We run parcel rounds from city depots and want to replace driven vans on fixed routes. We need a driverless, battery-electric four-wheel vehicle chassis with its driving computer and sensors; the cargo box comes from another supplier.

1. Carry 600 kg including the box, which is 2,400 mm long and 1,100 mm wide. The box has six M10 fixing points in two rows 1,027 mm apart, spaced 900 and then 840 mm along each row. Its floor may lie at most 750 mm above the road.
2. At most 3.6 m long, 1.4 m wide and 2.6 m high; at most 750 kg empty.
3. Reach 40 km/h on the flat. Laden, start on a 20% ramp, clear its foot, and stay parked on it without power.
4. Stop within 20 m from 40 km/h, laden, on dry road.
5. Turn round between walls 11 m apart. Keep 100 mm of ground clearance when laden.
6. Run 60 km on a charge and recharge within 8 hours from a 230 V, 10 A socket.
7. The battery must come out with the box in place.
8. See all round over a box whose top is 1.9 m above the road, and detect people close by.
9. A person on either side, or a touch at the front, must be able to stop it without relying on software.
10. Use our fleet's wheel: 155/65R14 on 14 x 4.5J, offset 42, four studs on 114.3 mm, centre bore 60 mm.
11. Street use all year, in rain and road salt.
12. 200 vehicles a year, at a middle price.

The maker is a light-vehicle works that cuts, folds, welds, machines, coats and assembles. Its regular suppliers offer castings, forgings, gears, springs, plastics, rubber, pressings and electronics.

---

**1. What the brief loads onto the vehicle**

- Mass: 610 kg is the estimate for this class. My tally of the main groups comes nearer 670 kg, so I size with that: 1,270 kg laden.
- Ramp: 1,270 × 9.81 × 0.196 = 2.44 kN, plus about 0.19 kN of rolling drag, makes 2.63 kN. On a 278 mm tyre radius that is 366 Nm at each of two driven wheels.
- Wheels: 40 km/h is 382 rpm on the tyre's free radius.
- Payload: the box has to cover its rearmost fixing points, so its middle lies at least 1,040 mm behind the front axle. I place it there, which puts 58% on the rear of a 1,780 mm wheelbase.

**2. A low deck behind a sensor tower**

The box needs 2,400 mm. A tower 435 mm deep at the front leaves 2,720 mm of free deck. Sensors on the box would have to be aligned again at each box change, so they stay on the chassis.

The battery is 200 mm high. On top of the deck it would lift the load floor from 670 to 870 mm, past the limit. It therefore hangs between the axles with its base at 335 mm, and slides out sideways through the left hatch opening. The opening is 869 x 288 mm, and the pack passes 3 mm above the hatch strike.

**3. A frame of box tube**

- Two main rails, 40 x 60 x 3 in S355, stand 460 mm apart. Side rails, sills and keels of box tube close the frame round the battery bay.
- Check with the main rails alone, payload and pack spread over 1,885 mm between front and rear suspension: 6.9 kN × 1,885 / 8 = 1.63 kNm. Doubled for bumps, over 18,260 mm³, this gives 178 MPa against 355. Fatigue at the welds still needs its own sum before release.
- Six M10 pads match the box and stand 3 mm above the deck, so that it clears the skirts' lips.
- The keels' tips are cut back at 60° to clear the ramp's foot.

**4. Two motors in line in a rigid rear axle**

- Hub motors lose. Torque grows with diameter squared, so a 300 mm motor with an 80 mm stack gives about 52 × (300/170)² = 162 Nm, and 366 are needed. It would also take the brake's place.
- One motor at the same ratio needs 2 × 366 / 8 = 91 Nm, plus a differential. Two small motors share one set of part designs, left and right, and electronics divide the torque.
- Each motor gives 18 Nm steadily and 52 Nm at peak. A planetary stage with 18, 54 and 126 teeth has a ratio of 1 + 126/18 = 8. With losses I count 140 Nm steady and 400 Nm peak at the wheel.
- The peak gives 2 × 400 / 0.278 = 2.88 kN against 2.63. The steady rating climbs only about 6.5%, so long steep ramps heat the motors.
- Sun, planets and pins are case-hardened 16MnCr5. The ring is quenched and tempered 42CrMo4.

**5. Suspension for an empty and a full box**

- Rear: four equal, parallel 348 mm links take thrust and torque, and a lateral rod takes side force. The axle can rise and roll, and one rigid axle carries both motors without jointed shafts.
- Front: struts need no upper arm and leave the space inboard free. Their top mounts fit below the deck.
- Coils are 41 N/mm in front and 59 N/mm behind. The payload uses 1,225/41 = 30 mm of the struts' 55 mm of bump, and 1,720/59 = 29 mm of the rear dampers' 60. Foam spring aids take over from about there.
- The lateral rod's M16 bolts stand in single shear, with the ball 20 mm from the lug. That is simple to assemble, but their clamping has to be controlled and their bending calculated.

**6. Steering at a standstill**

A laden front wheel carries about 3.3 kN. With 0.8 grip and an effective scrub arm of 62 mm it resists with 164 Nm. At full lock the steering arms have levers of about 75 and 111 mm, so both wheels need some 3.7 kN at the rack. The motor gives 40 Nm rated and 70 Nm peak on a 14 mm pitch radius: 2.9 and 5.0 kN. Full lock at rest therefore uses the short-time rating.

Rack travel of ±57 mm gives 32° inside and 28° outside.

**7. Brakes and a stop chain without software**

- Calipers give 800 Nm at each front wheel and 500 Nm at each rear: 2,600 / 0.278 = 9.4 kN, or 0.75 g laden.
- The rear calipers also have a spring-applied piston that brakes when its valve loses current. Holding the ramp takes 2.44 kN × 0.278 = 680 Nm, and two rated 500 Nm are there.
- A stop button on each side of the tower and a contact strip on the bumper trip a safety relay. It drops the drive contactor and calls for full service braking. Five seconds later it drops the release valve and the steering contactor. The spring brakes wait because they could lock the rear wheels at speed. A broken wire would set them at speed all the same, so before release a second valve, fed from the backup batteries, must hold them off until both valves have lost current. The relay must drop both, and each has to be tested for sticking, since either could then keep the brakes off.

**8. Seeing over the box**

The middle of the lidar's window lies 2,238 mm above the road. Over the rear edge of a box whose top is at 1.9 m and which reaches the tail, its view meets the road only about 16.5 m behind the tail. A rear camera and two ultrasonic sensors cover that gap. Two side cameras, a triple front camera and four more ultrasonic sensors cover the rest.

**9. Energy and wiring**

- At 40 km/h, rolling and air drag total about 335 N, or 93 Wh/km. With drive losses and 0.4 kW of electronics I count 120 Wh/km, so 60 km takes 7.2 kWh. The pack holds 76.8 V × 150 Ah = 11.5 kWh.
- The 2 kW charger needs 11.5 / (2 × 0.9) = 6.4 hours.
- Long cables lie in two looms clipped to the main rails. Motor leads hang free from the inverter, brake hoses and wheel-sensor leads from their last clip, so the axle and front wheels can move.

**10. Making 200 a year**

- Frame and tower: sawn tube and laser-cut plate, welded and powder-coated. No tools to repay.
- Skirts, bumper and equipment trays: 1.5 to 2 mm steel, cut and folded. Tower covers: 2 mm 5052 aluminium, except for two of 1.5 mm steel at the back, which carry electronics.
- Hatches: pressed, because their recess can't be folded.
- Lidar pedestal: ABS, vacuum-formed with draft. Sun cap: spun.
- Knuckles, steering housing and controller case: milled from 6061, which saves patterns at the price of machine time.
- Motor barrels, shields and gear covers: turned 6061. The stator is shrunk into its barrel.
- Hubs and half shafts: turned 42CrMo4 with cut splines. Brake discs: sand-cast iron, turned all over.
- Axle flanges: faced and bored after welding, so that wheel bearing and gear line up.
- Bought: motors, inverter, pack, charger, bearings, dampers, ball joints, calipers, wheels, sensors, computer and fasteners.

**11. Order of assembly and service**

1. Weld and coat the frame; set the rivet nuts.
2. Build wheel ends, struts and steering gear on the bench; fit the front axle.
3. Build the rear axle from its centre plate outward. Guide rods lead each barrel over its magnetic rotor. Hang the axle, then fit the lateral rod.
4. Fit the trays with their electrics, slide in the pack and bolt it down.
5. Build the tower, bolt it on with four M10 and connect it.
6. Fit covers, skirts, rear panel, bumper and wheels.
7. Bleed the brakes, set the toe, calibrate the sensors and try every stop input.

For service, the pack leaves through the left hatch, and the tower's outer covers unscrew one by one.

**12. Check against the brief**

1. Payload and box: met by calculation, weld fatigue apart; deck at 670 mm, pads at 673.
2. Size: met; 3,237 mm long, 1,250 wide over the stop buttons, 2,292 high. Mass: met on both estimates, 610 and about 670 kg; to be weighed.
3. Speed: just missed by calculation, and to be tested; 390 rpm gives 40.9 km/h on the tyre's free radius, but about 39.8 on its usual rolling circumference of 1.70 m. Before release the motors must be made to turn at 3,300 rpm instead of 3,120, which is 40,000 / 60 / 1.70 × 8 = 3,137 and 5% for the tyres' wear and tolerance; whether field weakening does it has to be worked out, as a faster winding costs ramp torque. Ramp start: not shown; the 9% to spare, at peak torque only, rests on estimated mass and losses. Before release the vehicle must be weighed and the torque at the inverter's 150 A worked out; a shortfall needs stronger motors or an inverter with more current. Ramp foot: not sure; the laden keels clear it by about 30 mm before tyre squash, 10 after, and on the way down the front springs sink further. That dip must be calculated, and the keels' tips cut back more if they touch. Parking: met on rated brake torque; tyre grip, least with the nose downhill, to be calculated and tested.
4. Stopping: to be tested. 0.5 g and 0.3 s of delay give 16 m. The lightly loaded rear wheels could lock, so the brake unit must use the wheel-speed sensors.
5. Turning: met; the front corner sweeps a radius of about 4.6 m. Clearance: met; 138 mm under the ball joints and about 145 mm under the laden keels, both before some 20 mm of tyre squash.
6. Range: to be tested in stop-and-go traffic. Charging: met by calculation.
7. Battery removal: met as drawn, with only 3 mm over the strike; the tolerances of frame and skirt must be added up, and the strike lowered if they exceed that.
8. View: met over the box; the near rear relies on camera and ultrasonics, and the flanks beside the box on the side cameras alone, to be tested. Someone there could come under a rear wheel, so before release both side skirts need ultrasonic sensors too.
9. Stops: met in layout, provided that the brake unit's wired input works without software, which its maker has to confirm; each input to be tested.
10. Fleet wheel: met; drawn with offset 42, four studs on 114.3 mm and a 60 mm bore.
11. Rain and salt: to be tested; frame and panels are coated, and exposed electrics are sealed. Road approval is still to be sought, and needs indicators at the front too.
12. Volume: the processes suit it, but the hours per vehicle are still to be worked out. Price: not costed.

Four changes required above before release are not in the model yet: it still has motors for 3,120 rpm, only one release valve for the spring brakes, no ultrasonic sensors on the side skirts and no front indicators.

design.py (build123d, millimetres) builds the pieces and their assembly, and ends with product, the parts list, where each made piece names the folder of its shop programs. Part 1 of 5:

FILE: design.py
"""Driverless logistics chassis: steel deck, sensor tower, strut front axle, twin-motor rear axle on links.

The front axle is at x = 0 and the tail toward +x; -y is the left side. Body panels are drawn in these
vehicle coordinates, as is usual; "out" is a distance from the centre plane.
"""
import math

from build123d import *


# ---- Vehicle
WHEELBASE, AXLE_Z = 1780, 278
HALF, DECK, TAIL, NOSE = 585, 670, 2455, -700
CORNER = 100  # 45 degree corners of nose and tower
SIDES = (-1, 1)  # left, right
BUMP, DROOP = 60, 40  # wheel travel from the unladen pose

# ---- Frame: box sections as width, height, wall
TUBE, RAIL, BEARER = (40, 40, 2.5), (40, 60, 3), (40, 100, 3)
SKIN, SKIN_BEND, GAP = 1.5, 2, 3
EDGE_BREAK = 0.3  # the cut edges of all sheet metal are brushed to this radius before it is coated; they are drawn square
SIDE_Y, MAIN_Y, KEEL_Y = HALF - SKIN - 20, 230, 100
DECK_Z, FLOOR_Z, KEEL_Z = DECK - 20, 255, 205  # centre lines
FRONT_X, END_X = NOSE + SKIN + 20, TAIL - SKIN - 20
CROSS_X = (-575, -297, -80, 80, 420, 965, 1420, 2160)
SHORT_CROSS_X = (1980, 2265)
BAY_X, BEARER_X, SILL_X = (420, 1420), (520, 1240), 340
NOSE_TUBE, TAIL_TUBE = 940, 1156
BEAM_Z, TAIL_LOW_Z, HANGER_Z = (260, 530), 385, 285
HANGER_X = (-455, 2160)
PAD, BOX_PAD_RISE = (60, 60, 15), 3  # the cargo box stands clear of the skirts' lips
KEEL_BEVEL = 60  # the keels' tips clear the foot of a 20 % ramp when laden
BOX_PAD_X, TOWER_PAD_X = (470, 1370, 2210), (-347, FRONT_X + 50)
VENT = 8  # drain hole in each tube

# ---- Skirts, bumper and tail
ARCH_R, ARCH_Z, SKIRT_Z, TAIL_Z, SKIRT_LIP = 322, 312, 232, 312, 25
SKIRT_SCREW_Z, SILL_SCREW_Z, HANGER_SCREW_Z = 642, 263, 305
SKIRT_SCREW_X = (-560, -373, 319, 548, 1466, 1565, 1988, 2092, 2385)
SILL_SCREW_X, PANEL_WASHER = (365, 1405), (6.4, 25, 1.5)
HATCH, HATCH_X, HATCH_Z = (863, 282), 879, 453
RECESS, RECESS_DEEP = (620, 148), 8
LOCK_Z, LOCK_HOLE, LOCK_FLATS, LOCK_GRIP, HINGE_X, HINGE_L, HINGE_D = 359, 19.2, 16.2, 17, 280, 60, 8
STRIKE = (15, 40, 1.5)
TAG, TAG_X, TAG_Z = (98, 30, 1.5), 892, 632
BUMPER_X, BUMPER_HALF, BUMPER_END, BUMPER_Z = -740, 594.5, -440, (240, 562)
BUMPER_SPACER = [(3.3, 0), (7, 0), (7, BUMPER_HALF - SKIN - HALF), (3.3, BUMPER_HALF - SKIN - HALF)]
STRIP_Z, STRIP = 278, 30  # contact strip: height, section
TAIL_LIP, TAIL_HALF = 85, 557
TAIL_LAMP, TAIL_LAMP_Y, TAIL_LAMP_Z = (280, 62, 12), 405, 620
HEADLAMP, HEADLAMP_Y, HEADLAMP_Z = (200, 70, 45), 340, 430
SONAR_Y, SONAR_Z, SIDE_SONAR = 406, 338, (-500, 278)
REAR_CAMERA_Z, SENSOR_D, INLET = 600, 18, (2290, 500)  # charge inlet on the right

# ---- Tower
TOWER_X, ROOF, BAND_Z, SEAM_Z = -265, 2000, 1862, 1338
COVER, COVER_BEND, COVER_LIP, TOWER_FLOOR = 2, 3, 22, 3
POST, FLAT_TUBE, LIGHT_TUBE, HEAD_TUBE = (60, 60, 2), (30, 60, 2), (30, 30, 2), (30, 80, 2)
POST_X, POST_Y = TOWER_X - COVER - 30, HALF - COVER - 30
BACK_X, FACE_X, FACE_Y = TOWER_X - COVER - 15, NOSE + COVER + 15, 430
FOOT_Z, LOW_RAIL_Z, SHELF_Z, HEAD_Z = DECK + TOWER_FLOOR, 915, 1385, ROOF - COVER
ROOF_TIE_Y, SHELF_TIE_Y, TIE_SCREW_X = (-380, -30, 30, 380), (-380, 60, 380), (-570, -390)
GUSSET = (90, 140, 3)
COVER_SCREW_X, COVER_SCREW_Z, FACE_SCREW_Z = -312, (757, 1005, 1249, 1423, 1669), (757, 1249, 1423, 1800)
ROOF_SCREW_Y, ROOF_SCREW_Z, BAND_SCREW = (-487, 0, 487), 1972, (571, 1900)
BAND_PLAY = 1.5  # a side, between the roof's band and the posts
BAND_HALF, BAND_NOSE = HALF + BAND_PLAY, NOSE - 2 * BAND_PLAY
PLATE_X, PLATE_Z = BACK_X - 15, (902, 1350)
SIDE_WINDOW = [(-572, 1891, 6), (-335, 1891, 6), (-335, 1925, 6), (-400, 1958, 6), (-572, 1958, 6)]
FRONT_WINDOW, SIDE_CAMERA, PANE = (280, 64), (-494, 1924), 3  # front window
STOP_X, STOP_Z = -358, 1551
MAIN_SWITCH = (-430, 1150)  # on the right
NAVIGATION_Z, EAR_REACH, EAR_T = 1160, 150, 6
CRADLE_X, CRADLE_Y, CRADLE_H = (-610, -272), (20, 512), 168
FAN_Z, FAN_SCREWS, OUTLET_Y = 800, 105, -290
LIDAR_X, LIDAR_Z, LIDAR_D, LIDAR_H, LIDAR_SCREWS = -480, 2130, 105, 158, 82
PEDESTAL_TOP, PEDESTAL_FOOT = (-80, 62, 109, 158), (-125, 100, 135, 208)  # front x, half width, rear x, half width
PEDESTAL_WALL, PEDESTAL_GAP, RISER_T, SUN_CAP, CAP_PCD = 3.1, 0.5, 5, (236, 9, 1.5), 70
CAMERA_FOOT = 6

# ---- Wheel ends, along their axis from the face that they bolt to
FACE_OUT = 438
RIM_R, SEAT_R, WELL_R, RIM_Z, RIM_HALF = 195, 177.4, 160, 44, 68  # ETRTO 14 x 4.5J, offset 42
HUB_FLANGE, WHEEL_PAD, WHEEL_SEAT, WHEEL_FACE, STUD_PCD = (68.5, 80), 86, 96, 112, 114.3
FRONT_CLOCK, REAR_CLOCK = 14, -2
HOUSING_PCD, HOUSING_FLANGE, PILOT, SPIGOT_R = 120, (8, 26), 80, 39.98
SCALLOP = (80, 35.5)  # centre and radius of the hub's cut-outs, through which the housing's screws are driven
DISC_R, CALIPER_EAR, BRACKET_T = 120, (-100, 52), 8
SPLINE, TONE = (1.25, 22), (1.5, 32)  # module, teeth
HUB_SPLINE, CARRIER_SPLINE, TONE_Z = (42, 68), (-227, -196), (8, 20)
SENSOR_Z = 14.5
K5, N7 = 0.005, 0.005  # on the radius: a bearing's shaft is so much over, its bore under
SLIP, BOND = 0.01, 0.02  # on the radius: the gap round a floating bearing, and of a bonded seat
HUB_JOURNAL, HUB_SEAT, HUB_FILLET = 20.015, 36.97, 3  # DAC407440: these heavy fits take up its play
# In a turned profile a third number is the corner's radius; a corner with 0 stays sharp, as a circlip's groove must
BEARING_HOUSING = [(32, -5), (SPIGOT_R, -5), (SPIGOT_R, HOUSING_FLANGE[0]), (70, HOUSING_FLANGE[0]), (70, HOUSING_FLANGE[1]), (46, HOUSING_FLANGE[1]), (46, 67.5), (HUB_SEAT, 67.5),
                   (HUB_SEAT, 62.65, 0), (38.5, 62.65), (38.5, 60), (HUB_SEAT, 60, 0), (HUB_SEAT, 20), (32, 20)]
HUB = [(12.5, 21), (HUB_JOURNAL, 21), (HUB_JOURNAL, 60, HUB_FILLET), (27, 60), (27, 63), (32, HUB_FLANGE[0]), (70, HUB_FLANGE[0]), (70, HUB_FLANGE[1]), (29.95, HUB_FLANGE[1]), (29.95, 94), (22, 94), (22, 70), (12.5, 70)]
BRAKE_DISC = [(71.5, 42), (DISC_R, 42), (DISC_R, 52), (78, 52), (78, WHEEL_PAD), (30.1, WHEEL_PAD), (30.1, HUB_FLANGE[1]), (71.5, HUB_FLANGE[1])]
CHAMBER, CHAMBER_PORTS = (-116, 66, -58), (-152, 12, -50)  # rear caliper's spring chamber: place, diameter, end; its two ports
SHAFT_END = [(25.5, TONE_Z[0]), (25.5, TONE_Z[1]), (12, TONE_Z[1]), (12, HUB_SPLINE[0]), (15, HUB_SPLINE[0]), (15, HUB_SPLINE[1]), (8.8, HUB_SPLINE[1]), (8.8, 72), (10, 72), (10, 90), (0, 90)]
STUB_BOLT = [(0, TONE_Z[0]), *SHAFT_END]
HALF_SHAFT = [(0, CARRIER_SPLINE[0]), (15, CARRIER_SPLINE[0]), (15, CARRIER_SPLINE[1]), (12, CARRIER_SPLINE[1]), (12, -181), (16, -181), (17.5, -177), (17.5, TONE_Z[0]), *SHAFT_END]

# ---- Front suspension and steering
BALL_OUT, BALL_Z, KINGPIN, KINGPIN_LEAN = 405, 160, 480, 12.5
PIVOT_OUT, PIVOT_Z, PIVOT_X, BALL_RISE = 152.5, 197, 100, 12
ARM_T, ARM_SCREWS = 8, [(0, 45), (-16, 88), (16, 88)]  # along the vehicle, inward from the ball
CLEVIS_T, CLEVIS_IN, CLEVIS_REACH, CLEVIS_W = 4, 50.8, 32.5, 44  # the bolt draws the legs on to a sleeve of 50
EYE = [(18, -21), (22, -21), (22, 21), (18, 21)]
SLEEVE = [(6.1, -25), (10, -25), (10, 25), (6.1, 25)]
KNUCKLE_Z, KNUCKLE_T, KNUCKLE_HALF, FOOT_T = (208, 332), 20, 54, 15
FOOT_BACK, FOOT_HIGH, FOOT_SCREWS, FOOT_HOLE, NUT_POCKET = -22, 38, [(x, y) for x in (-28, 28) for y in (-10, 22)], 10.5, (28, 24)
DOWEL, DOWELS, DOWEL_DEEP, DOWEL_TIGHT, DOWEL_FREE = (8, 24), [(-44, 6), (44, 6)], 14, 7.985, 8.02
DOWEL_SLOT = 10  # in the steering arm, along the line of the dowels: the first locates the arm, the second only clocks it
TAPER, TAPER_MOUTH, TAPER_L, TAPER_SPIGOT = 8, 18, 24, 30  # the ball studs' 1:8 cone
TAPER_END = TAPER_MOUTH - TAPER_L / TAPER
TAPER_SEAT = [(TAPER_END / 2, 0), (TAPER_SPIGOT / 2, 0), (TAPER_SPIGOT / 2, FOOT_T), (18, FOOT_T), (18, TAPER_L), (TAPER_MOUTH / 2, TAPER_L)]
SOCKET, SOCKET_HALF, STRUT_D, PINCH, SLIT = (142, 197), 32, 45, 34, 3  # along the kingpin from the ball
STRUT_TOP, STRUT_SEAT, FRONT_FITTED, REAR_FITTED = 350, 250, 199, 191
# As drawn the springs carry the empty vehicle: 1700 N on each strut (41 N/mm), 710 N on each damper (59 N/mm)
FRONT_SPRING, REAR_SPRING = (88, 11, 8, 241), (89, 11.5, 6.5, 203)  # outside, wire, active coils, free length
SPRING_BORE, SPIGOT_L, HELPER_CLOSED, AID = 66, 7, 10, (25.6, 48, 66)  # the aids meet the dampers at about the rated load
SPRING_SEAT = [(6.1, -SPIGOT_L), (SPRING_BORE / 2 - 0.3, -SPIGOT_L), (SPRING_BORE / 2 - 0.3, 0), (46, 0), (46, 5), (6.1, 5)]
STRUT_PLATE_Z, STRUT_PLATE_T, MOUNT_SCREW_X = 645, 6, 44
RACK_X, RACK_Z, RACK_D, RACK_HALF, RACK_TRAVEL, RACK_PITCH_X = 120, 275, 26, 166, 57, 9
INNER_BALL_OUT, OUTER_BALL = 190, (RACK_X, 368, 256)  # 32 and 28 degrees of lock
PINION, PINION_SHIFT = (2, 14), 0.2
PINION_X = RACK_PITCH_X + PINION[0] * (PINION[1] / 2 + PINION_SHIFT)
PINION_FOOT = -27
PINION_SHAFT = [(0, PINION_FOOT), (7.5 + K5, PINION_FOOT), (7.5 + K5, -16), (9.6, -16), (9.6, -14), (16.4, -14), (16.4, 14), (11.5, 14), (11.5, 31), (10 + K5, 31), (10 + K5, 45), (9, 45), (9, 85), (0, 85)]
RACK_BAR, RACK_THREAD = [(0, -RACK_HALF), (RACK_D / 2, -RACK_HALF), (RACK_D / 2, RACK_HALF), (0, RACK_HALF)], 24
RACK_STOP = RACK_HALF - RACK_TRAVEL - 1  # where an inner joint meets its guide
RACK_GUIDE = [(13.04, 45), (17.03, 45), (17.03, 70), (20, 70), (20, RACK_STOP), (13.04, RACK_STOP)]
AIR_GROOVE = (4, 14)  # width, floor from the axis: along each guide, toward the pinion, so that the air of one bellows passes into the other
FOLDS, FOLD_PITCH, FOLD_R, BELLOWS_NECK = 15, 8, (21, 27), (56, 63)  # the bellows has length to spare at full lock; the last: its small clip, along the tie rod
GEAR_FOOT, GEAR_TOP, GEAR_HALF, GUIDE_SCREW_X, RACK_SEAT_T = -32, 45, 70, -30, 8
# The lowest bore runs through, so that an anvil backs the foot bearing's inner ring while the pinion is pressed in
PINION_BORES, GUIDE_BORE = ((26, GEAR_FOOT), (35 - 2 * N7, PINION_FOOT), (36, -16), (47 - 2 * N7, 31)), 34  # diameter, floor
GEAR_BOLTS, GEAR_MOTOR_SCREWS = [(x, y) for x in (-33, 50) for y in (-58, 58)], 76

# ---- Rear axle, along its axis from the centre plane
# Four equal, parallel links take thrust and torque, a lateral rod takes side force; the axle is free to rise and to roll
LINK_X, LINK_OUT, LINK_SPREAD, LINK_DROP, LINK_BAR = BAY_X[1] - 20 + CLEVIS_REACH, 330, 88, 18, (30, 12)  # level when half laden
LINK_L, LINK_POST_Z = math.hypot(WHEELBASE - LINK_X, LINK_DROP), (180, 660)
CHEEK_T, CHEEK_NOSE, ACCESS = 6, 172, 18
DAMPER_X, DAMPER_OUT, DAMPER_Z = WHEELBASE + 105, (LINK_OUT, 300), (AXLE_Z - LINK_SPREAD, DECK - 60 - CLEVIS_REACH)  # lower and upper eye
DAMPER_L, DAMPER_SEAT, DAMPER_TOP = math.dist(*zip(DAMPER_OUT, DAMPER_Z)), 145, 242
DAMPER_TIP = DAMPER_L - 24  # the rod's end, in the upper eye
REAR_SEATS = (DAMPER_SEAT + HELPER_CLOSED, DAMPER_SEAT + HELPER_CLOSED + REAR_FITTED)
LUG, LUG_HOLE, ROD_X, ROD_Y, ROD_END = (80, 60, 8), 22.5, (BAY_X[1] + 52.5, WHEELBASE - 150), (250, -270), 38  # frame's end, axle's end
ROD_TUBE, ROD_THREAD = (25, 5.5), 32
ROD_SPACER = [(8.15, 0), (11, 0), (11, 9.5), (8.15, 9.5)]
AXLE_TUBE, AXLE_FLANGE_T, COVER_OUT = (88.9, 5), 14, 272
FLANGE_SIDE, FLANGE_BORE, PILOT_DEEP, COVER_THREAD = 106, 76, 6, 32
MODULE, SUN, PLANET, RING = 1.5, 18, 54, 126
RATIO, ORBIT, GEAR_Z = 1 + RING / SUN, MODULE * (SUN + PLANET) / 2, (188, 208)
CASE_R, CASE_PCD, STATOR_SCREW = 118, 214, (98, 117.5)  # the last: radius, place
RING_SCREW_SEAT = 238  # the heads are sunk, so that the dampers' spring seats pass when the axle rolls
GLAND_Z, GLAND_R, GLAND_FLAT, PHASES = 37, 88, 28, (-34, 0, 34)  # one gland for each phase, on a flat
GLAND_TURN, RESOLVER_TURN, SENSOR_WAY = 60, 120, 65  # from straight up toward the tail; the radius of the winding sensors' hole
CENTRE_PORTS, PORT_THREAD = ((1, 16, 24), (-1, 12, 20)), 16  # side, thread and spot face of the resolvers' gland and of the breather
PLUG_PCD, LEVEL_TURN = 170, 120  # breather at the top, drain at the bottom; the oil stands below the seals
STATOR_SEAT, CARRIER_SEAT, CARRIER_BEARING = 84.9, 37.485, (231, 247)  # the stator is still tight when 100 K warmer; the bearing has C3 play for its fit, and a circlip
CENTRE_SIDE = [(CASE_R, 16), (84.95, 16), (84.95, 20), (33, 20), (33, 32), (26 + SLIP, 32), (26 + SLIP, 17), (22.5 + BOND, 17), (22.5 + BOND, 4), (20, 4)]
CENTRE_PLATE = CENTRE_SIDE + [(r, -z) for r, z in CENTRE_SIDE[::-1]]
RIBS = [corner for z in (58, 72, 86, 100, 128) for corner in ((100, z), (93, z), (93, z + 7), (100, z + 7))]
BARREL = [(85, 16), (100, 16), *RIBS, (100, 156), (85, 156), (85, 132), (STATOR_SEAT, 130), (STATOR_SEAT, 50), (80, 50), (80, 22), (85, 22)]
END_SHIELD = [(31 + SLIP, 138), (40, 138), (40, 152), (84.95, 152), (84.95, 156), (CASE_R, 156), (CASE_R, 174), (97.95, 174), (97.95, 177), (17, 177), (17, 170), (23.5, 170), (23.5, 160), (27, 160), (27, 156), (31 + SLIP, 156)]
ROTOR_SHAFT = [(0, 4), (8.5 - BOND, 4), (8.5 - BOND, 17), (12.5 + K5, 17), (12.5 + K5, 32), (15.5, 32), (15.5, 44), (24, 44), (24, 50), (20.035, 50), (20.035, 130), (18, 130), (18, 138), (15 + K5, 138), (15 + K5, 174), (11, 174), (11, 187), (14.9, 187), (14.9, 208), (0, 208)]
RING_GEAR = [(98, 174), (CASE_R, 174), (CASE_R, 230), (98, 230), (98, 208), (93, 208), (93, 188), (98, 188)]
PLANET_BLANK = [(13 - N7, 188), (42, 188), (42, 208), (13 - N7, 208)]
THRUST_Z, CARRIER_Z = (186.8, 208.2), (209.3, 222)
PLANET_PIN = [(0, 183), (14, 183), (14, 186.7), (10, 186.7), (10, CARRIER_Z[0]), (8.02, CARRIER_Z[0]), (8.02, CARRIER_Z[1]), (0, CARRIER_Z[1])]
CARRIER = [(12.5, CARRIER_Z[0]), (70, CARRIER_Z[0]), (70, CARRIER_Z[1]), (26, CARRIER_Z[1]), (26, CARRIER_BEARING[0]), (22.5 + K5, CARRIER_BEARING[0]),
           (22.5 + K5, CARRIER_BEARING[1], 0), (21.25, CARRIER_BEARING[1]), (21.25, 248.85), (22.5 + K5, 248.85, 0), (22.5 + K5, 253), (12.5, 253)]  # groove for DIN 471
SEAL_Z = 266
GEAR_COVER = [(CARRIER_SEAT, 223.5), (48, 223.5), (48, 227), (97.95, 227), (97.95, 230), (CASE_R, 230), (CASE_R, 246), (72, 246), (72, COVER_OUT), (SPIGOT_R, COVER_OUT), (SPIGOT_R, 277), (31, 277), (31, SEAL_Z), (30, SEAL_Z),
              (30, CARRIER_BEARING[1]), (CARRIER_SEAT, CARRIER_BEARING[1]), (CARRIER_SEAT, CARRIER_BEARING[0], 0), (39, CARRIER_BEARING[0]), (39, 228.35), (CARRIER_SEAT, 228.35, 0)]  # groove for DIN 472

# ---- Electrics
TRAY_T, FRONT_TRAY, HUNG_TRAY, HUNG_TRAY_X, HUNG_Z = 2, (-650, -345, 450), (400, 416), (1700, 2205), 520
PACK, PACK_X, PACK_Z, PACK_BOLT_Y = (670, 960, 200), 880, FLOOR_Z - 20 + BEARER[1], 400  # it slides out over the hatch's strike
CRUSH_TUBE = (16, 2.5)  # diameter, wall
GROMMET = (19, 25, 31, 2)  # bore, hole, flange, its thickness
CASE, CASE_AT, CASE_FLOOR, CASE_SCREWS, CASE_THREAD = (150, 120, 40), (-490, -320), 10, (132, 102), 14
CASE_GLAND_X, CASE_GLAND_Z, BOARD_THREAD, REBATE, GASKET_T = (-45, -15, 15, 45), 25, 8, (2.5, 2), 3  # the foam is squeezed by a third
BOARD, BOARD_SCREWS, BOARD_LIFT = (110, 80, 1.6), (100, 70), 5
PORT = (18, 14)  # a sealed plug: diameter, length
CLIP_X, CLIP_SCREW_Z, CLIP_BAND = (200, 480, 760, 1040, 1320), 635, 2.8
HOSE_CLIP_X, LEAD_CLIP_X, REAR_CLIP_X = -130, 60, 1925  # the frame's last holds on the front hoses, the front sensor leads and the rear hoses
CLIPS = {-1: (12, 15), 1: (28, 23)}  # on each main rail: the loom's diameter, and its distance from the screw
EARTH_Z = 480

# ---- Countersunk rivet nuts as set: the tube's wall, thread, hole, length, threaded length
RIVET_NUTS = {"Rivet nut": (TUBE[2], 6, 9, 11.2, 6.5), "Rail rivet nut": (RAIL[2], 6, 9, 11.2, 6.5), "Tower rivet nut": (POST[2], 5, 7, 9.8, 5.5)}


# ======== Where each copy stands
X, Y, Z = Vector(1, 0, 0), Vector(0, 1, 0), Vector(0, 0, 1)
UP, DOWN = (Align.CENTER, Align.CENTER, Align.MIN), (Align.CENTER, Align.CENTER, Align.MAX)
NAME = {-1: "left", 1: "right"}
SPOTS, BODIES = {}, {"frame": []}


def at(origin, z=Z, x=None):
    return Plane(origin, x_dir=x or (Y if abs(Vector(z).X) > 0.9 else X), z_dir=z).location


def axis_of(spot):
    return Plane(spot).z_dir


def every(*pieces):
    return [name for piece in pieces for name in SPOTS if name.rpartition("-")[0] == piece]


def place(piece, spots=Location(), body="frame"):
    """Enters copies of a piece and gives their names."""
    names = []
    for spot in spots if isinstance(spots, list) else [spots]:
        names.append(f"{piece}-{len(every(piece)) + 1}")
        SPOTS[names[-1]] = spot
    BODIES.setdefault(body, []).extend(names)
    return names


def across(x, y, z):
    return at((x, y, z), Z, Y)


def upright(x, y, z, turn=1):
    return at((x, y, z), Y * turn, Z)


def corners(a, b):
    return [(i * a / 2, j * b / 2) for i in SIDES for j in SIDES]


def circle(pcd, count, start=0):
    return [(pcd / 2 * math.cos(a), pcd / 2 * math.sin(a)) for a in (math.radians(start + 360 * k / count) for k in range(count))]


def under(spot, x=0, y=0, z=0):
    """A screw or nut that faces the other way."""
    return spot * Pos(x, y, z) * Rot(180, 0, 0)


# ---- Frame
SIDE_RAIL_X, MAIN_RAIL_X, KEEL_X = (CROSS_X[0] - 20, END_X - 20), (FRONT_X + 20, END_X - 20), (FRONT_X - 20, BAY_X[1] + 20)
OUTRIGGER_Y, HANGER_Y, PAD_Y = (MAIN_Y + SIDE_Y) / 2, MAIN_Y + 65, SIDE_Y - 20 - PAD[1] / 2
for s in SIDES:
    place(f"Main rail {NAME[s]}", Pos(sum(MAIN_RAIL_X) / 2, s * MAIN_Y, DECK - 30))
place("Cross member", [across(x, 0, DECK_Z) for x in CROSS_X + SHORT_CROSS_X])
place("Outrigger", [across(x, s * OUTRIGGER_Y, DECK_Z) for s in SIDES for x in CROSS_X])
place("Damper hanger", [across(DAMPER_X, s * HANGER_Y, DECK - 30) for s in SIDES])
place("Nose tube", across(FRONT_X, 0, DECK_Z))
place("Tail tube", across(END_X, 0, DECK_Z))
place("Lower tail tube", across(END_X, 0, TAIL_LOW_Z))
place("Tail post", [upright(END_X, s * (TAIL_TUBE / 2 - 20), (TAIL_LOW_Z + DECK_Z) / 2) for s in SIDES])
place("Bay post", [upright(x, s * SIDE_Y, (FLOOR_Z + DECK_Z) / 2) for s in SIDES for x in BAY_X])
place("Skirt hanger", [upright(x, s * SIDE_Y, (HANGER_Z + DECK - 40) / 2, s) for s in SIDES for x in HANGER_X])
place("Floor member", [across(x, 0, FLOOR_Z) for x in BAY_X])
place("Pack bearer", [across(x, 0, PACK_Z - BEARER[1] / 2) for x in BEARER_X])
place("Link post", [upright(LINK_X - CLEVIS_REACH - 20, s * LINK_OUT, sum(LINK_POST_Z) / 2) for s in SIDES])
place("Keel post", [upright(x, s * KEEL_Y, (KEEL_Z + 30 + DECK - 40) / 2) for s in SIDES for x in (FRONT_X, CROSS_X[1])])
place("Keel", [Pos(sum(KEEL_X) / 2, s * KEEL_Y, KEEL_Z) for s in SIDES])
place("Bumper beam", [across(FRONT_X - 40, 0, z) for z in BEAM_Z])
TOWER_PADS = [(x, s * y) for s in SIDES for x, y in zip(TOWER_PAD_X, (PAD_Y, FACE_Y))]
place("Mount pad", [Pos(x, s * PAD_Y, DECK + BOX_PAD_RISE - PAD[2]) for s in SIDES for x in BOX_PAD_X] + [Pos(x, y, DECK - PAD[2]) for x, y in TOWER_PADS])
place("Rack seat", Pos(RACK_X, 0, KEEL_Z + 30))
for s in SIDES:
    place(f"Side rail {NAME[s]}", Pos(sum(SIDE_RAIL_X) / 2, s * SIDE_Y, DECK_Z))
    place(f"Sill {NAME[s]}", Pos((SILL_X + KEEL_X[1]) / 2, s * SIDE_Y, FLOOR_Z))

# ---- Skirts, hatches, bumper and tail
SKIRT_SCREWS, SKIRT_WASHERS, HATCH_PARTS = {}, {}, {}
HATCH_TOP, HATCH_LOW = HATCH_Z + HATCH[1] / 2, HATCH_Z - HATCH[1] / 2
for s in SIDES:
    for panel in ("Front wing", "Side skirt", "Rear wing"):
        place(f"{panel} {NAME[s]}")
    spots = [(x, SKIRT_SCREW_Z) for x in SKIRT_SCREW_X] + [(x, SILL_SCREW_Z) for x in SILL_SCREW_X] + [(HANGER_X[1], HANGER_SCREW_Z)]
    SKIRT_WASHERS[s] = place("Panel washer", [at((x, s * HALF, z), Y * s) for x, z in spots])
    SKIRT_SCREWS[s] = place("Panel screw", [SPOTS[name] * Pos(0, 0, PANEL_WASHER[2]) for name in SKIRT_WASHERS[s]])
    place("Bumper spacer", at((HANGER_X[0], s * HALF, HANGER_SCREW_Z), Y * s))
    place("Bumper screw", at((HANGER_X[0], s * BUMPER_HALF, HANGER_SCREW_Z), Y * s))
    face = at((HATCH_X, s * HALF, HATCH_Z), Y * s, X * -s)  # y runs up the hatch, z out of it
    hinges = [face * Pos(x, HATCH[1] / 2 + GAP / 2, 0) for x in (-HINGE_X, HINGE_X)]
    lock = face * Pos(0, LOCK_Z - HATCH_Z, 0)
    place("Hatch", face, f"{NAME[s]} hatch")
    place("Hinge leaf", hinges)
    place("Hinge flap", hinges, f"{NAME[s]} hatch")
    place("Lock barrel", lock, f"{NAME[s]} hatch")
    place("Lock nut", lock, f"{NAME[s]} hatch")
    place("Lock plug", lock, f"{NAME[s]} lock"), place("Lock cam", lock, f"{NAME[s]} lock")
    place("Hatch strike", Pos(HATCH_X, s * (HALF - SKIN - STRIKE[0] / 2), HATCH_LOW))
for panel in ("Nose band", "Bumper", "Bumper ledge", "Contact strip", "Rear panel"):
    place(panel)
place("Tag", at((TAG_X, -HALF, TAG_Z), -Y))
place("Undertray", [Pos(sum(BAY_X) / 2, s * 335, FLOOR_Z - 20 - COVER) for s in SIDES])
TRAY_UNDER = place("Panel screw", [under(SPOTS[t], x, y) for t in every("Undertray") for x, y in corners(BAY_X[1] - BAY_X[0], 340)])
NOSE_SCREWS = place("Panel screw", [at((NOSE, y, DECK_Z), -X) for y in (-420, 0, 420)])
BEAM_SCREWS = place("Panel screw", [at((BUMPER_X, y, z), -X) for y in (-400, 400) for z in (BEAM_Z[0] - 7, BEAM_Z[1] - 7)])
TAIL_SCREWS = place("Panel screw", [at((TAIL, y, z), X) for y, z in [(-150, DECK_Z), (150, DECK_Z), (-500, TAIL_LOW_Z), (0, TAIL_LOW_Z), (500, TAIL_LOW_Z)]])
place("Tail lamp", [at((TAIL, s * TAIL_LAMP_Y, TAIL_LAMP_Z), X, Y * s) for s in SIDES])
place("Indicator", [at((TAIL, s * (TAIL_LAMP_Y + 70), TAIL_LAMP_Z), X) for s in SIDES])
LAMP_SCREWS = place("Bumper screw", [at((TAIL + 6, s * TAIL_LAMP_Y + y, SKIRT_SCREW_Z), X) for s in SIDES for y in (-128, 128)])
place("Headlamp", [at((BUMPER_X + SKIN, s * HEADLAMP_Y, HEADLAMP_Z), -X) for s in SIDES])
HEADLAMP_SCREWS = place("Cover screw", [at((BUMPER_X, s * HEADLAMP_Y + y, HEADLAMP_Z), -X) for s in SIDES for y in (-112, 112)])
place("Sonar", [spot for s in SIDES for spot in (at((TAIL, s * SONAR_Y, SONAR_Z), X), at((BUMPER_X, s * SONAR_Y, SONAR_Z), -X), at((SIDE_SONAR[0], s * BUMPER_HALF, SIDE_SONAR[1] + 40), Y * s))])
SONAR_NUTS = place("Sensor nut", [under(SPOTS[n], z=-SKIN) for n in every("Sonar")])
REAR_CAMERA = place("Camera", at((TAIL - SKIN, 0, REAR_CAMERA_Z), X)) + place("Sensor nut", at((TAIL, 0, REAR_CAMERA_Z), X))
place("Charge inlet", at((INLET[0], HALF - SKIN, INLET[1]), Y))
INLET_SCREWS = place("Cover screw", [SPOTS["Charge inlet-1"] * Pos(x, y, SKIN) for x, y in corners(64, 64)])

# ---- Tower
TIE_X = (FACE_X + BACK_X) / 2
place("Tower floor", Pos(0, 0, DECK))
place("Front post", [upright(FACE_X, s * FACE_Y, (FOOT_Z + HEAD_Z) / 2) for s in SIDES])
place("Foot rail", across(BACK_X, 0, FOOT_Z + 15))
place("Low rail", [across(BACK_X, s * (POST_Y - 15) / 2, LOW_RAIL_Z) for s in SIDES])
place("Shelf rail", across(BACK_X, 0, SHELF_Z - 30))
place("Head rail", across(BACK_X, 0, HEAD_Z - 40))
place("Lower centre post", upright(BACK_X, 0, (FOOT_Z + 30 + SHELF_Z - 60) / 2))
place("Upper centre post", upright(BACK_X, 0, (SHELF_Z + HEAD_Z - 80) / 2))
place("Front rail", [across(FACE_X, 0, z - 15) for z in (SHELF_Z, HEAD_Z)])
place("Tie", [Pos(TIE_X, y, SHELF_Z - 15) for y in SHELF_TIE_Y] + [Pos(TIE_X, y, HEAD_Z - 15) for y in ROOF_TIE_Y])
place("Gusset", [at((POST_X - 30, s * POST_Y + GUSSET[2] / 2, FOOT_Z), -Y) for s in SIDES])
TOWER_BOLTS = place("Short bolt", [Pos(x, y, FOOT_Z) for x, y in TOWER_PADS])
COVER_SCREWS, CAMERAS = {}, {}
for s in SIDES:
    place(f"Rear post {NAME[s]}", upright(POST_X, s * POST_Y, (FOOT_Z + HEAD_Z) / 2))
    place(f"Lower cover {NAME[s]}"), place(f"Upper cover {NAME[s]}"), place(f"Middle cover {NAME[s]}")
    COVER_SCREWS[s] = place("Cover screw", [at((COVER_SCREW_X, s * HALF, z), Y * s) for z in COVER_SCREW_Z] + [at((NOSE, s * (FACE_Y + 16), z), -X) for z in FACE_SCREW_Z])
    place("Side window", at((0, s * (BAND_HALF - COVER - PANE / 2) + PANE / 2, 0), -Y))
    CAMERAS[s] = place("Camera", at((SIDE_CAMERA[0], s * (BAND_HALF - COVER - PANE), SIDE_CAMERA[1]), Y * s)) + place("Sensor nut", at((SIDE_CAMERA[0], s * (BAND_HALF - COVER), SIDE_CAMERA[1]), Y * s))
    button = at((STOP_X, s * HALF, STOP_Z), Y * s)
    place("Stop disc", button), place("Stop body", button), place("Stop nut", button), place("Stop contacts", button)
    place("Stop head", button, f"{NAME[s]} stop")
SWITCH = at((MAIN_SWITCH[0], HALF, MAIN_SWITCH[1]), Y)
place("Main switch", SWITCH), place("Main switch nut", SWITCH), place("Main switch key", SWITCH, "key")
for panel in ("Lower front cover", "Upper front cover", "Roof", "Roof band", "Cradle"):
    place(panel)
FACE_SCREWS = place("Cover screw", [at((NOSE, s * (FACE_Y - 16), z), -X) for s in SIDES for z in FACE_SCREW_Z])
ROOF_SCREWS = place("Cover screw", [at((TOWER_X, y, ROOF_SCREW_Z), X) for y in ROOF_SCREW_Y] + [Pos(TIE_SCREW_X[0], y, ROOF) for y in ROOF_TIE_Y[::3]])
BAND_SCREWS = place("Cover screw", [at((TOWER_X, s * BAND_SCREW[0], BAND_SCREW[1]), X) for s in SIDES])
PLATE_SCREWS = place("Cover screw", [at((PLATE_X - SKIN, s * y, z), -X) for s in SIDES for y in (130, 470) for z in (LOW_RAIL_Z, PLATE_Z[1] - 12)])
CRADLE_SCREWS = place("Cover screw", [Pos(x, y, SHELF_Z + COVER) for x in TIE_SCREW_X for y in SHELF_TIE_Y[1:]])
place("Front window", at((BAND_NOSE, 0, SIDE_CAMERA[1]), -X))
place("Front camera", Pos(TIE_SCREW_X[0] - 45, 0, HEAD_Z - 30))
FRONT_CAMERA_SCREWS = place("Sensor screw", [under(Pos(TIE_SCREW_X[0], y, HEAD_Z - 30 - CAMERA_FOOT)) for y in ROOF_TIE_Y[1:3]])
place("Fan", at((NOSE + COVER, 0, FAN_Z), X))
FAN_FIXING = place("Cover screw", [under(SPOTS["Fan-1"], x, y, -COVER) for x, y in corners(FAN_SCREWS, FAN_SCREWS)])
place("Riser", Pos(LIDAR_X, 0, ROOF)), place("Pedestal", Pos(LIDAR_X, 0, ROOF))
place("Lidar", Pos(LIDAR_X, 0, LIDAR_Z)), place("Lidar window", Pos(LIDAR_X, 0, LIDAR_Z)), place("Sun cap", Pos(LIDAR_X, 0, LIDAR_Z + LIDAR_H))
RISER_SCREWS = place("Sensor screw", [Pos(x, y, ROOF + RISER_T) for x in TIE_SCREW_X for y in ROOF_TIE_Y[1:3]])
LIDAR_FIXING = place("Sensor screw", [Pos(LIDAR_X + x, y, LIDAR_Z + 6) for x, y in corners(LIDAR_SCREWS, LIDAR_SCREWS)])
CAP_SCREWS = place("Cover screw", [Pos(LIDAR_X + x, y, LIDAR_Z + LIDAR_H + SUN_CAP[2]) for x, y in circle(CAP_PCD, 3)])
place("Grommet", Pos(LIDAR_X, 0, ROOF)), place("Antenna", Pos(LIDAR_X + 110, -320, ROOF))
ANTENNA_NUT = place("Sensor nut", under(SPOTS["Antenna-1"], z=-COVER))[0]

# ---- Electrics. Each unit: where its base lies, size, sheet under it, screw, screw places, plugs (face, across, up)
TRAY_Z, FLOOR_UNIT_X = KEEL_Z + 30 + TRAY_T, -400
UNITS = {
    "Inverter": ([Pos(HUNG_TRAY_X[0] + 60, 0, HUNG_Z + TRAY_T)], (240, 300, 98), TRAY_T, "Panel screw", corners(200, 260), [(-Y, -60, 30), (-Y, -20, 30), (Y, -80, 30), (X, 0, 55)] + [(X, s * y, 55) for s in SIDES for y in (35, 65, 95)]),
    "Contactor box": ([Pos(HUNG_TRAY_X[0] - 135, 0, HUNG_Z + TRAY_T)], (110, 300, 80), TRAY_T, "Panel screw", corners(70, 260), [(-X, -120, 30), (-X, -80, 30), (-Y, 20, 30), (-Y, -20, 30), (Y, 20, 30), (Y, -20, 30), (-X, 100, 30), (-X, 60, 30), (Y, 0, 52)]),
    "Charger": ([Pos(HUNG_TRAY_X[1], 85, HUNG_Z + TRAY_T)], (280, 180, 80), TRAY_T, "Panel screw", corners(240, 140), [(-X, 50, 30), (X, 50, 30), (X, -60, 30)]),
    "Converter": ([Pos(HUNG_TRAY_X[1], -105, HUNG_Z + TRAY_T)], (220, 140, 65), TRAY_T, "Panel screw", corners(180, 100), [(-X, 40, 30), (-X, -20, 30)]),
    "Auxiliary battery": ([Pos(-490, 355, TRAY_Z)], (200, 165, 170), TRAY_T, "Panel screw", corners(160, 125), [(Z, x, 0) for x in (-70, -35, 0, 35, 70)]),
    "Brake unit": ([Pos(-490, 190, TRAY_Z)], (190, 110, 110), TRAY_T, "Panel screw", corners(150, 80), [(X, y, z) for z in (40, 65, 90) for y in (-36, -12, 12, 36)] + [(-X, 0, 60)]),
    "Release valve": ([Pos(-400, -190, TRAY_Z)], (60, 90, 70), TRAY_T, "Panel screw", [(0, -30), (0, 30)], [(Z, 0, y) for y in (-30, 0, 30)] + [(X, y, 50) for y in (20, -20)]),
    "Steering contactor": ([Pos(-605, -190, TRAY_Z)], (60, 90, 70), TRAY_T, "Panel screw", [(0, -30), (0, 30)], [(Z, 0, y) for y in (-30, 0, 30)]),
    "Front body module": ([Pos(-440, 0, TRAY_Z)], (150, 110, 40), TRAY_T, "Panel screw", [(-50, 0), (50, 0)], [(Z, x, y) for y in (-30, 0, 30) for x in (-50, 0, 50)]),
    "Rear body module": ([Pos(HUNG_TRAY_X[1] + 155, -105, HUNG_Z + TRAY_T)], (60, 170, 40), TRAY_T, "Panel screw", [(0, -50), (0, 50)], [(Z, 0, y) for y in (-66, -33, 0, 33, 66)] + [(Y, 15, 20)]),
    "Speaker": ([Pos(-600, 0, TRAY_Z)], (60, 110, 110), TRAY_T, "Panel screw", [(0, -35), (0, 35)], [(X, 0, 60)]),
    "Computer": ([Pos(-450, 220, SHELF_Z + COVER)], (240, 270, 110), COVER, "Cover screw", corners(200, 230), [(-Y, x, 70) for x in range(-90, 91, 36)]),
    "Network switch": ([at((PLATE_X - SKIN, -327, 1124), -X, Z)], (390, 146, 45), SKIN, "Cover screw", corners(364, 118), [(-X, 0, 24)] + [(Y, x, 24) for x in (-120, -60, 60, 120)]),
    "Navigation unit": ([at((PLATE_X - SKIN, 0, NAVIGATION_Z), -X, Z)], (280, 178, 50), SKIN, "Cover screw", corners(250, 148), [(X, -50, 24), (-X, -40, 24), (-Y, -96, 24)]),
    "Router": ([at((PLATE_X - SKIN, 314, 983), -X, Z)], (80, 210, 40), SKIN, "Cover screw", [(0, -90), (0, 90)], [(-Y, 0, 22)]),
    "Fuse box": ([Pos(FLOOR_UNIT_X + 20, -318, FOOT_Z)], (60, 45, 162), TOWER_FLOOR, "Cover screw", [(-18, 0), (18, 0)], [(-X, 0, 50), (-X, 0, 120)]),
    "Terminal block": ([Pos(FLOOR_UNIT_X, -60, FOOT_Z)], (60, 200, 70), TOWER_FLOOR, "Cover screw", [(0, -80), (0, 80)], [(Z, x, y) for x in (-15, 15) for y in range(-75, 76, 30)] + [(-X, y, 35) for y in (-60, 0, 60)]),
    "Safety relay": ([Pos(-620, -330, FOOT_Z)], (60, 100, 90), TOWER_FLOOR, "Cover screw", [(0, -35), (0, 35)], [(Z, x, y) for x in (-15, 15) for y in (-30, 0, 30)]),
    "Backup battery": ([Pos(FLOOR_UNIT_X, y, FOOT_Z) for y in (182, 314)], (100, 125, 195), TOWER_FLOOR, "Cover screw", [(-35, 0), (35, 0)], [(-X, 0, 150)]),
}
UNIT_SCREWS, FRONT_UNITS = {}, ("Release valve", "Steering contactor", "Front body module", "Speaker", "Brake unit", "Auxiliary battery")
for unit, (bases, _, sheet, screw, pattern, _) in UNITS.items():
    place(unit, bases)
    UNIT_SCREWS[unit] = place(screw, [under(base, x, y, -sheet) for base in bases for x, y in pattern])
EAR_SCREWS = place("Sensor screw", [SPOTS["Navigation unit-1"] * Pos(k * EAR_REACH, 0, EAR_T) for k in SIDES])
place("Front tray", Pos(0, 0, TRAY_Z - TRAY_T))
FRONT_TRAY_SCREWS = place("Panel screw", [Pos(x, s * KEEL_Y, TRAY_Z) for s in SIDES for x in (FRONT_TRAY[0] + 40, FRONT_TRAY[1] - 40)])
place("Inverter tray", Pos(HUNG_TRAY_X[0], 0, HUNG_Z)), place("Charger tray", Pos(HUNG_TRAY_X[1], 0, HUNG_Z))
HUNG_SCREWS = place("Panel screw", [under(Pos(x, 0, DECK - 60 - TRAY_T), a, b) for x in HUNG_TRAY_X for a, b in corners(340, 2 * MAIN_Y)])
place("Traction pack", Pos(PACK_X, 0, PACK_Z))
PACK_BOLTS = place("Pack bolt", [Pos(x, s * PACK_BOLT_Y, PACK_Z + 6) for x in BEARER_X for s in SIDES])
place("Crush sleeve", [SPOTS[n] * Pos(0, 0, -6) for n in PACK_BOLTS])
place("Pack nut", [under(SPOTS[n], z=-6 - BEARER[1]) for n in PACK_BOLTS])
controller = Pos(*CASE_AT, TRAY_Z)
place("Controller case", controller), place("Controller lid", controller * Pos(0, 0, CASE[2])), place("Lid gasket", controller * Pos(0, 0, CASE[2] - GASKET_T))
place("Board spacer", [controller * Pos(x, y, CASE_FLOOR) for x, y in corners(*BOARD_SCREWS)])
place("Controller board", controller * Pos(0, 0, CASE_FLOOR + BOARD_LIFT))
place("Board screw", [controller * Pos(x, y, CASE_FLOOR + BOARD_LIFT + BOARD[2]) for x, y in corners(*BOARD_SCREWS)])
LID_SCREWS = place("Cover screw", [controller * Pos(x, y, CASE[2] + COVER) for x, y in corners(*CASE_SCREWS)])
CASE_FIXING = place("Cover screw", [under(controller, x, y, -TRAY_T) for x, y in corners(*CASE_SCREWS)])
CASE_GLANDS = place("Cable gland", [controller * at((x, CASE[1] / 2, CASE_GLAND_Z), Y) for x in CASE_GLAND_X])
LOOM = {s: Vector(0, s * (MAIN_Y - 20 - CLIP_BAND - d / 2), CLIP_SCREW_Z - reach) for s, (d, reach) in CLIPS.items()}
for s, piece in zip(SIDES, ("Small loom clip", "Loom clip")):
    place(piece, [at((x, s * (MAIN_Y - 20), CLIP_SCREW_Z), Y * -s, -Z) for x in (*CLIP_X, REAR_CLIP_X)])
place("Small loom clip", [at((x, s * MAIN_Y, DECK - RAIL[1]), -Z, Y * -s) for s in SIDES for x in (HOSE_CLIP_X, LEAD_CLIP_X)])
CLIP_SCREWS = place("Panel screw", [SPOTS[clip] * Pos(0, 0, 2) for clip in every("Small loom clip", "Loom clip")])
EARTH = at((HANGER_X[1], SIDE_Y - 20, EARTH_Z), -Y)
place("Earth stud", EARTH), place("Earth terminal", EARTH * Pos(0, 0, 1)), place("Earth nut", EARTH * Pos(0, 0, 1.8))

# ---- A rivet nut lies under each screw that goes into a tube: the nut, its screws and what they clamp
for piece, screws, grip in [
    ("Rivet nut", SKIRT_WASHERS[-1] + SKIRT_WASHERS[1] + NOSE_SCREWS + BEAM_SCREWS + TAIL_SCREWS, SKIN), ("Rivet nut", TRAY_UNDER, COVER),
    ("Rivet nut", every("Bumper screw")[:2], BUMPER_HALF - HALF + SKIN), ("Rivet nut", LAMP_SCREWS, 6 + SKIN),
    ("Rail rivet nut", FRONT_TRAY_SCREWS + HUNG_SCREWS + CLIP_SCREWS, TRAY_T),
    ("Tower rivet nut", COVER_SCREWS[-1] + COVER_SCREWS[1] + FACE_SCREWS + ROOF_SCREWS + BAND_SCREWS + CRADLE_SCREWS, COVER), ("Tower rivet nut", PLATE_SCREWS, SKIN),
    ("Tower rivet nut", RISER_SCREWS, RISER_T + COVER), ("Tower rivet nut", FRONT_CAMERA_SCREWS, CAMERA_FOOT), ("Tower rivet nut", EAR_SCREWS, EAR_T + SKIN),
]:
    place(piece, [SPOTS[name] * Pos(0, 0, -grip) for name in screws])

# ---- Wheel ends
ENDS = {}
for axle, x in (("front", 0), ("rear", WHEELBASE)):
    for s in SIDES:
        front, wheel = axle == "front", f"{axle} {NAME[s]} wheel"
        carrier = f"{NAME[s]} knuckle" if front else "axle"
        fixed = at((x, s * FACE_OUT, AXLE_Z), Y * s, X if front else -X)
        turning = fixed * Rot(0, 0, FRONT_CLOCK if front else REAR_CLOCK)
        end = ENDS[axle, s] = {"spot": fixed}
        for piece in ("Bearing housing", "Wheel bearing outer", "Housing circlip", "Caliper bracket", "Front caliper" if front else "Rear caliper"):
            end[piece.replace("Front c", "C").replace("Rear c", "C")] = place(piece, fixed, carrier)
        end["Speed sensor"] = place("Speed sensor", fixed * at((70, 0, SENSOR_Z), X), carrier)
        end["Caliper bolt"] = place("Short bolt", [under(fixed, CALIPER_EAR[0], k * CALIPER_EAR[1]) for k in SIDES], carrier)
        end["Housing screw"] = place("Knuckle screw" if front else "Axle bolt", [fixed * Pos(a, b, HOUSING_FLANGE[1]) for a, b in circle(HOUSING_PCD, 4, 45)], carrier)
        for piece in ("Wheel bearing inner", "Hub", "Brake disc", "Hub nut", "Rim", "Tyre", "Centre cap"):
            end[piece] = place(piece, turning, wheel)
        end["Shaft"] = place("Stub bolt" if front else "Half shaft", turning, wheel)
        end["Wheel stud"] = place("Wheel stud", [turning * Pos(a, b, HUB_FLANGE[0]) for a, b in circle(STUD_PCD, 4)], wheel)
        end["Wheel nut"] = place("Wheel nut", [turning * Pos(a, b, WHEEL_SEAT) for a, b in circle(STUD_PCD, 4)], wheel)

# ---- Front suspension and steering
ARM_SPAN = math.hypot(BALL_OUT - PIVOT_OUT, PIVOT_Z - BALL_Z)
ARM_L = math.sqrt(ARM_SPAN**2 - BALL_RISE**2)
ARM_DROP = math.degrees(math.asin((PIVOT_Z - BALL_Z) / ARM_SPAN) + math.asin(BALL_RISE / ARM_SPAN))
FOOT_LOW, FACE_Y_OF_BALL = KNUCKLE_Z[0] - FOOT_T - BALL_Z, FACE_OUT - BALL_OUT
TIE_ROD_L = math.dist((RACK_X, INNER_BALL_OUT, RACK_Z), OUTER_BALL)
LEAN = Rot(KINGPIN_LEAN, 0, 0)
GEAR = Pos(RACK_X, 0, RACK_Z)
PINION_AT = GEAR * Pos(PINION_X, 0, 0)
FRONT = {}


def pivot(spot, body, leg=CLEVIS_T):
    """Sleeve, bolt and nut of a bushed pivot along the spot's z, between two legs."""
    grip = CLEVIS_IN / 2 + leg
    return place("Pivot sleeve", spot, body) + place("Pivot bolt", spot * Pos(0, 0, grip), body) + place("Pivot nut", under(spot, z=-grip), body)

for s in SIDES:
    side, turn = NAME[s], Rot(0, 0, 90 - 90 * s)  # y runs outward
    knuckle, arm = Pos(0, s * BALL_OUT, BALL_Z) * turn, Pos(0, s * PIVOT_OUT, PIVOT_Z) * turn * Rot(-ARM_DROP, 0, 0)
    strut, top = knuckle * LEAN, (knuckle * LEAN * Pos(0, 0, KINGPIN)).position
    inner, outer = Vector(RACK_X, s * INNER_BALL_OUT, RACK_Z), Vector(OUTER_BALL[0], s * OUTER_BALL[1], OUTER_BALL[2])
    eyes = [at((k * PIVOT_X, s * PIVOT_OUT, PIVOT_Z), X * -k, Y * s) for k in SIDES]
    rod = at(inner, outer - inner)
    f = FRONT[s] = {"ball": knuckle.position, "top": top, "strut": strut, "inner": inner, "outer": outer, "rod": rod, "arm": arm}
    f["Clevis"], f["pivots"] = place("Clevis", eyes), [pivot(eye, "frame") for eye in eyes]
    f["Eye"], f["Bush"] = place("Eye", eyes, f"{side} arm"), place("Bush", eyes, f"{side} arm")
    place("Lower arm", arm, f"{side} arm"), place("Ball joint", arm * Pos(0, ARM_L, BALL_RISE), f"{side} arm")
    f["Ball bolt"] = place("Short bolt", [under(arm, x, ARM_L - d, -ARM_T / 2) for x, d in ARM_SCREWS], f"{side} arm")
    place("Knuckle", knuckle, f"{side} knuckle"), place("Ball stud", knuckle, f"{side} knuckle"), place("Strut", strut, f"{side} knuckle")
    place("Steering arm", at((0, s * BALL_OUT, BALL_Z + FOOT_LOW + FOOT_T / 2), Z * s), f"{side} knuckle")
    seats = [under(knuckle, z=FOOT_LOW + FOOT_T), Pos(outer.X, outer.Y, BALL_Z + FOOT_LOW)]
    f["Taper seat"], f["Stud nut"] = place("Taper seat", seats, f"{side} knuckle"), place("Stud nut", [under(seat) for seat in seats], f"{side} knuckle")
    f["Foot screw"] = place("Foot screw", [under(knuckle, x, y, FOOT_LOW) for x, y in FOOT_SCREWS], f"{side} knuckle")
    f["Dowel"] = place("Dowel", [under(knuckle, x, y, FOOT_LOW + FOOT_T + DOWEL_DEEP) for x, y in DOWELS], f"{side} knuckle")
    f["Pinch screw"] = place("Pinch screw", strut * at((SOCKET_HALF, -PINCH, sum(SOCKET) / 2), X), f"{side} knuckle")
    place("Strut rod", strut, f"{side} strut rod"), place("Top mount ball", strut * Pos(0, 0, KINGPIN), f"{side} strut rod")
    f["Rod nut"] = place("Pivot nut", strut * Pos(0, 0, KINGPIN + 11), f"{side} strut rod")
    f["Spring seat"] = place("Spring seat", strut * Pos(0, 0, STRUT_SEAT + FRONT_FITTED), f"{side} strut rod")
    f["Spring aid"] = place("Spring aid", strut * Pos(0, 0, STRUT_SEAT + FRONT_FITTED), f"{side} strut rod")
    place("Front spring", strut * Pos(0, 0, STRUT_SEAT))
    place("Top mount", Pos(top)), place("Strut plate", Pos(0, top.Y, STRUT_PLATE_Z) * turn)
    f["Mount screw"] = place("Mount screw", [Pos(k * MOUNT_SCREW_X, top.Y, STRUT_PLATE_Z + STRUT_PLATE_T) for k in SIDES])
    place("Rack guide", GEAR * at((0, 0, 0), Y * s)), place("Bellows", GEAR * at((0, 0, 0), Y * s, Z)), place("Bellows clip", GEAR * at((0, 0, 0), Y * s, Z))
    place("Inner joint", at(inner, Y * s), "rack"), place("Tie rod", rod, f"{side} tie rod"), place("Tie rod clip", rod, f"{side} tie rod")
    place("Tie rod nut", rod * Pos(0, 0, TIE_ROD_L - 67), f"{side} tie rod"), place("Tie rod end", at(outer, outer - inner, X * s), f"{side} tie rod")
    place("Tie rod stud", under(Pos(outer)), f"{side} knuckle")
TOP_Z, TOP_OUT = FRONT[1]["top"].Z, FRONT[1]["top"].Y
place("Steering housing", GEAR), place("Rack", GEAR * at((0, 0, 0), Y), "rack"), place("Pinion", PINION_AT, "pinion")
place("Guide screw", GEAR * at((GUIDE_SCREW_X, 0, 0), -X))
place("Pinion foot bearing outer", PINION_AT * Pos(0, 0, PINION_FOOT)), place("Pinion foot bearing inner", PINION_AT * Pos(0, 0, PINION_FOOT), "pinion")
place("Pinion bearing outer", PINION_AT * Pos(0, 0, 31)), place("Pinion bearing inner", PINION_AT * Pos(0, 0, 31), "pinion")
KEY, KEY_AT = (28, 6), at((5.5, 0, 66), X, Z)
place("Pinion key", PINION_AT * KEY_AT, "pinion")
place("Steering motor", PINION_AT * Pos(0, 0, GEAR_TOP)), place("Steering motor output", PINION_AT * Pos(0, 0, GEAR_TOP), "pinion")
place("Motor screw", [PINION_AT * Pos(x, y, GEAR_TOP + 56) for x, y in corners(GEAR_MOTOR_SCREWS, GEAR_MOTOR_SCREWS)])
place("Gear bolt", [GEAR * Pos(x, y, GEAR_FOOT + 15) for x, y in GEAR_BOLTS])

# ---- Rear axle
AXLE = Pos(WHEELBASE, 0, AXLE_Z)
REAR, OIL_PLUGS = {}, circle(PLUG_PCD, 1, 180) + circle(PLUG_PCD, 1, LEVEL_TURN)
CENTRE = AXLE * at((0, 0, 0), Y) * Rot(0, 0, RESOLVER_TURN)
place("Centre plate", CENTRE, "axle")
RESOLVER_GLAND = place("Cable gland", CENTRE * at((0, 1 - CASE_R, 0), -Y), "axle")
MOTOR_BREATHER = place("Breather", CENTRE * at((0, CASE_R - 1, 0), Y), "axle")
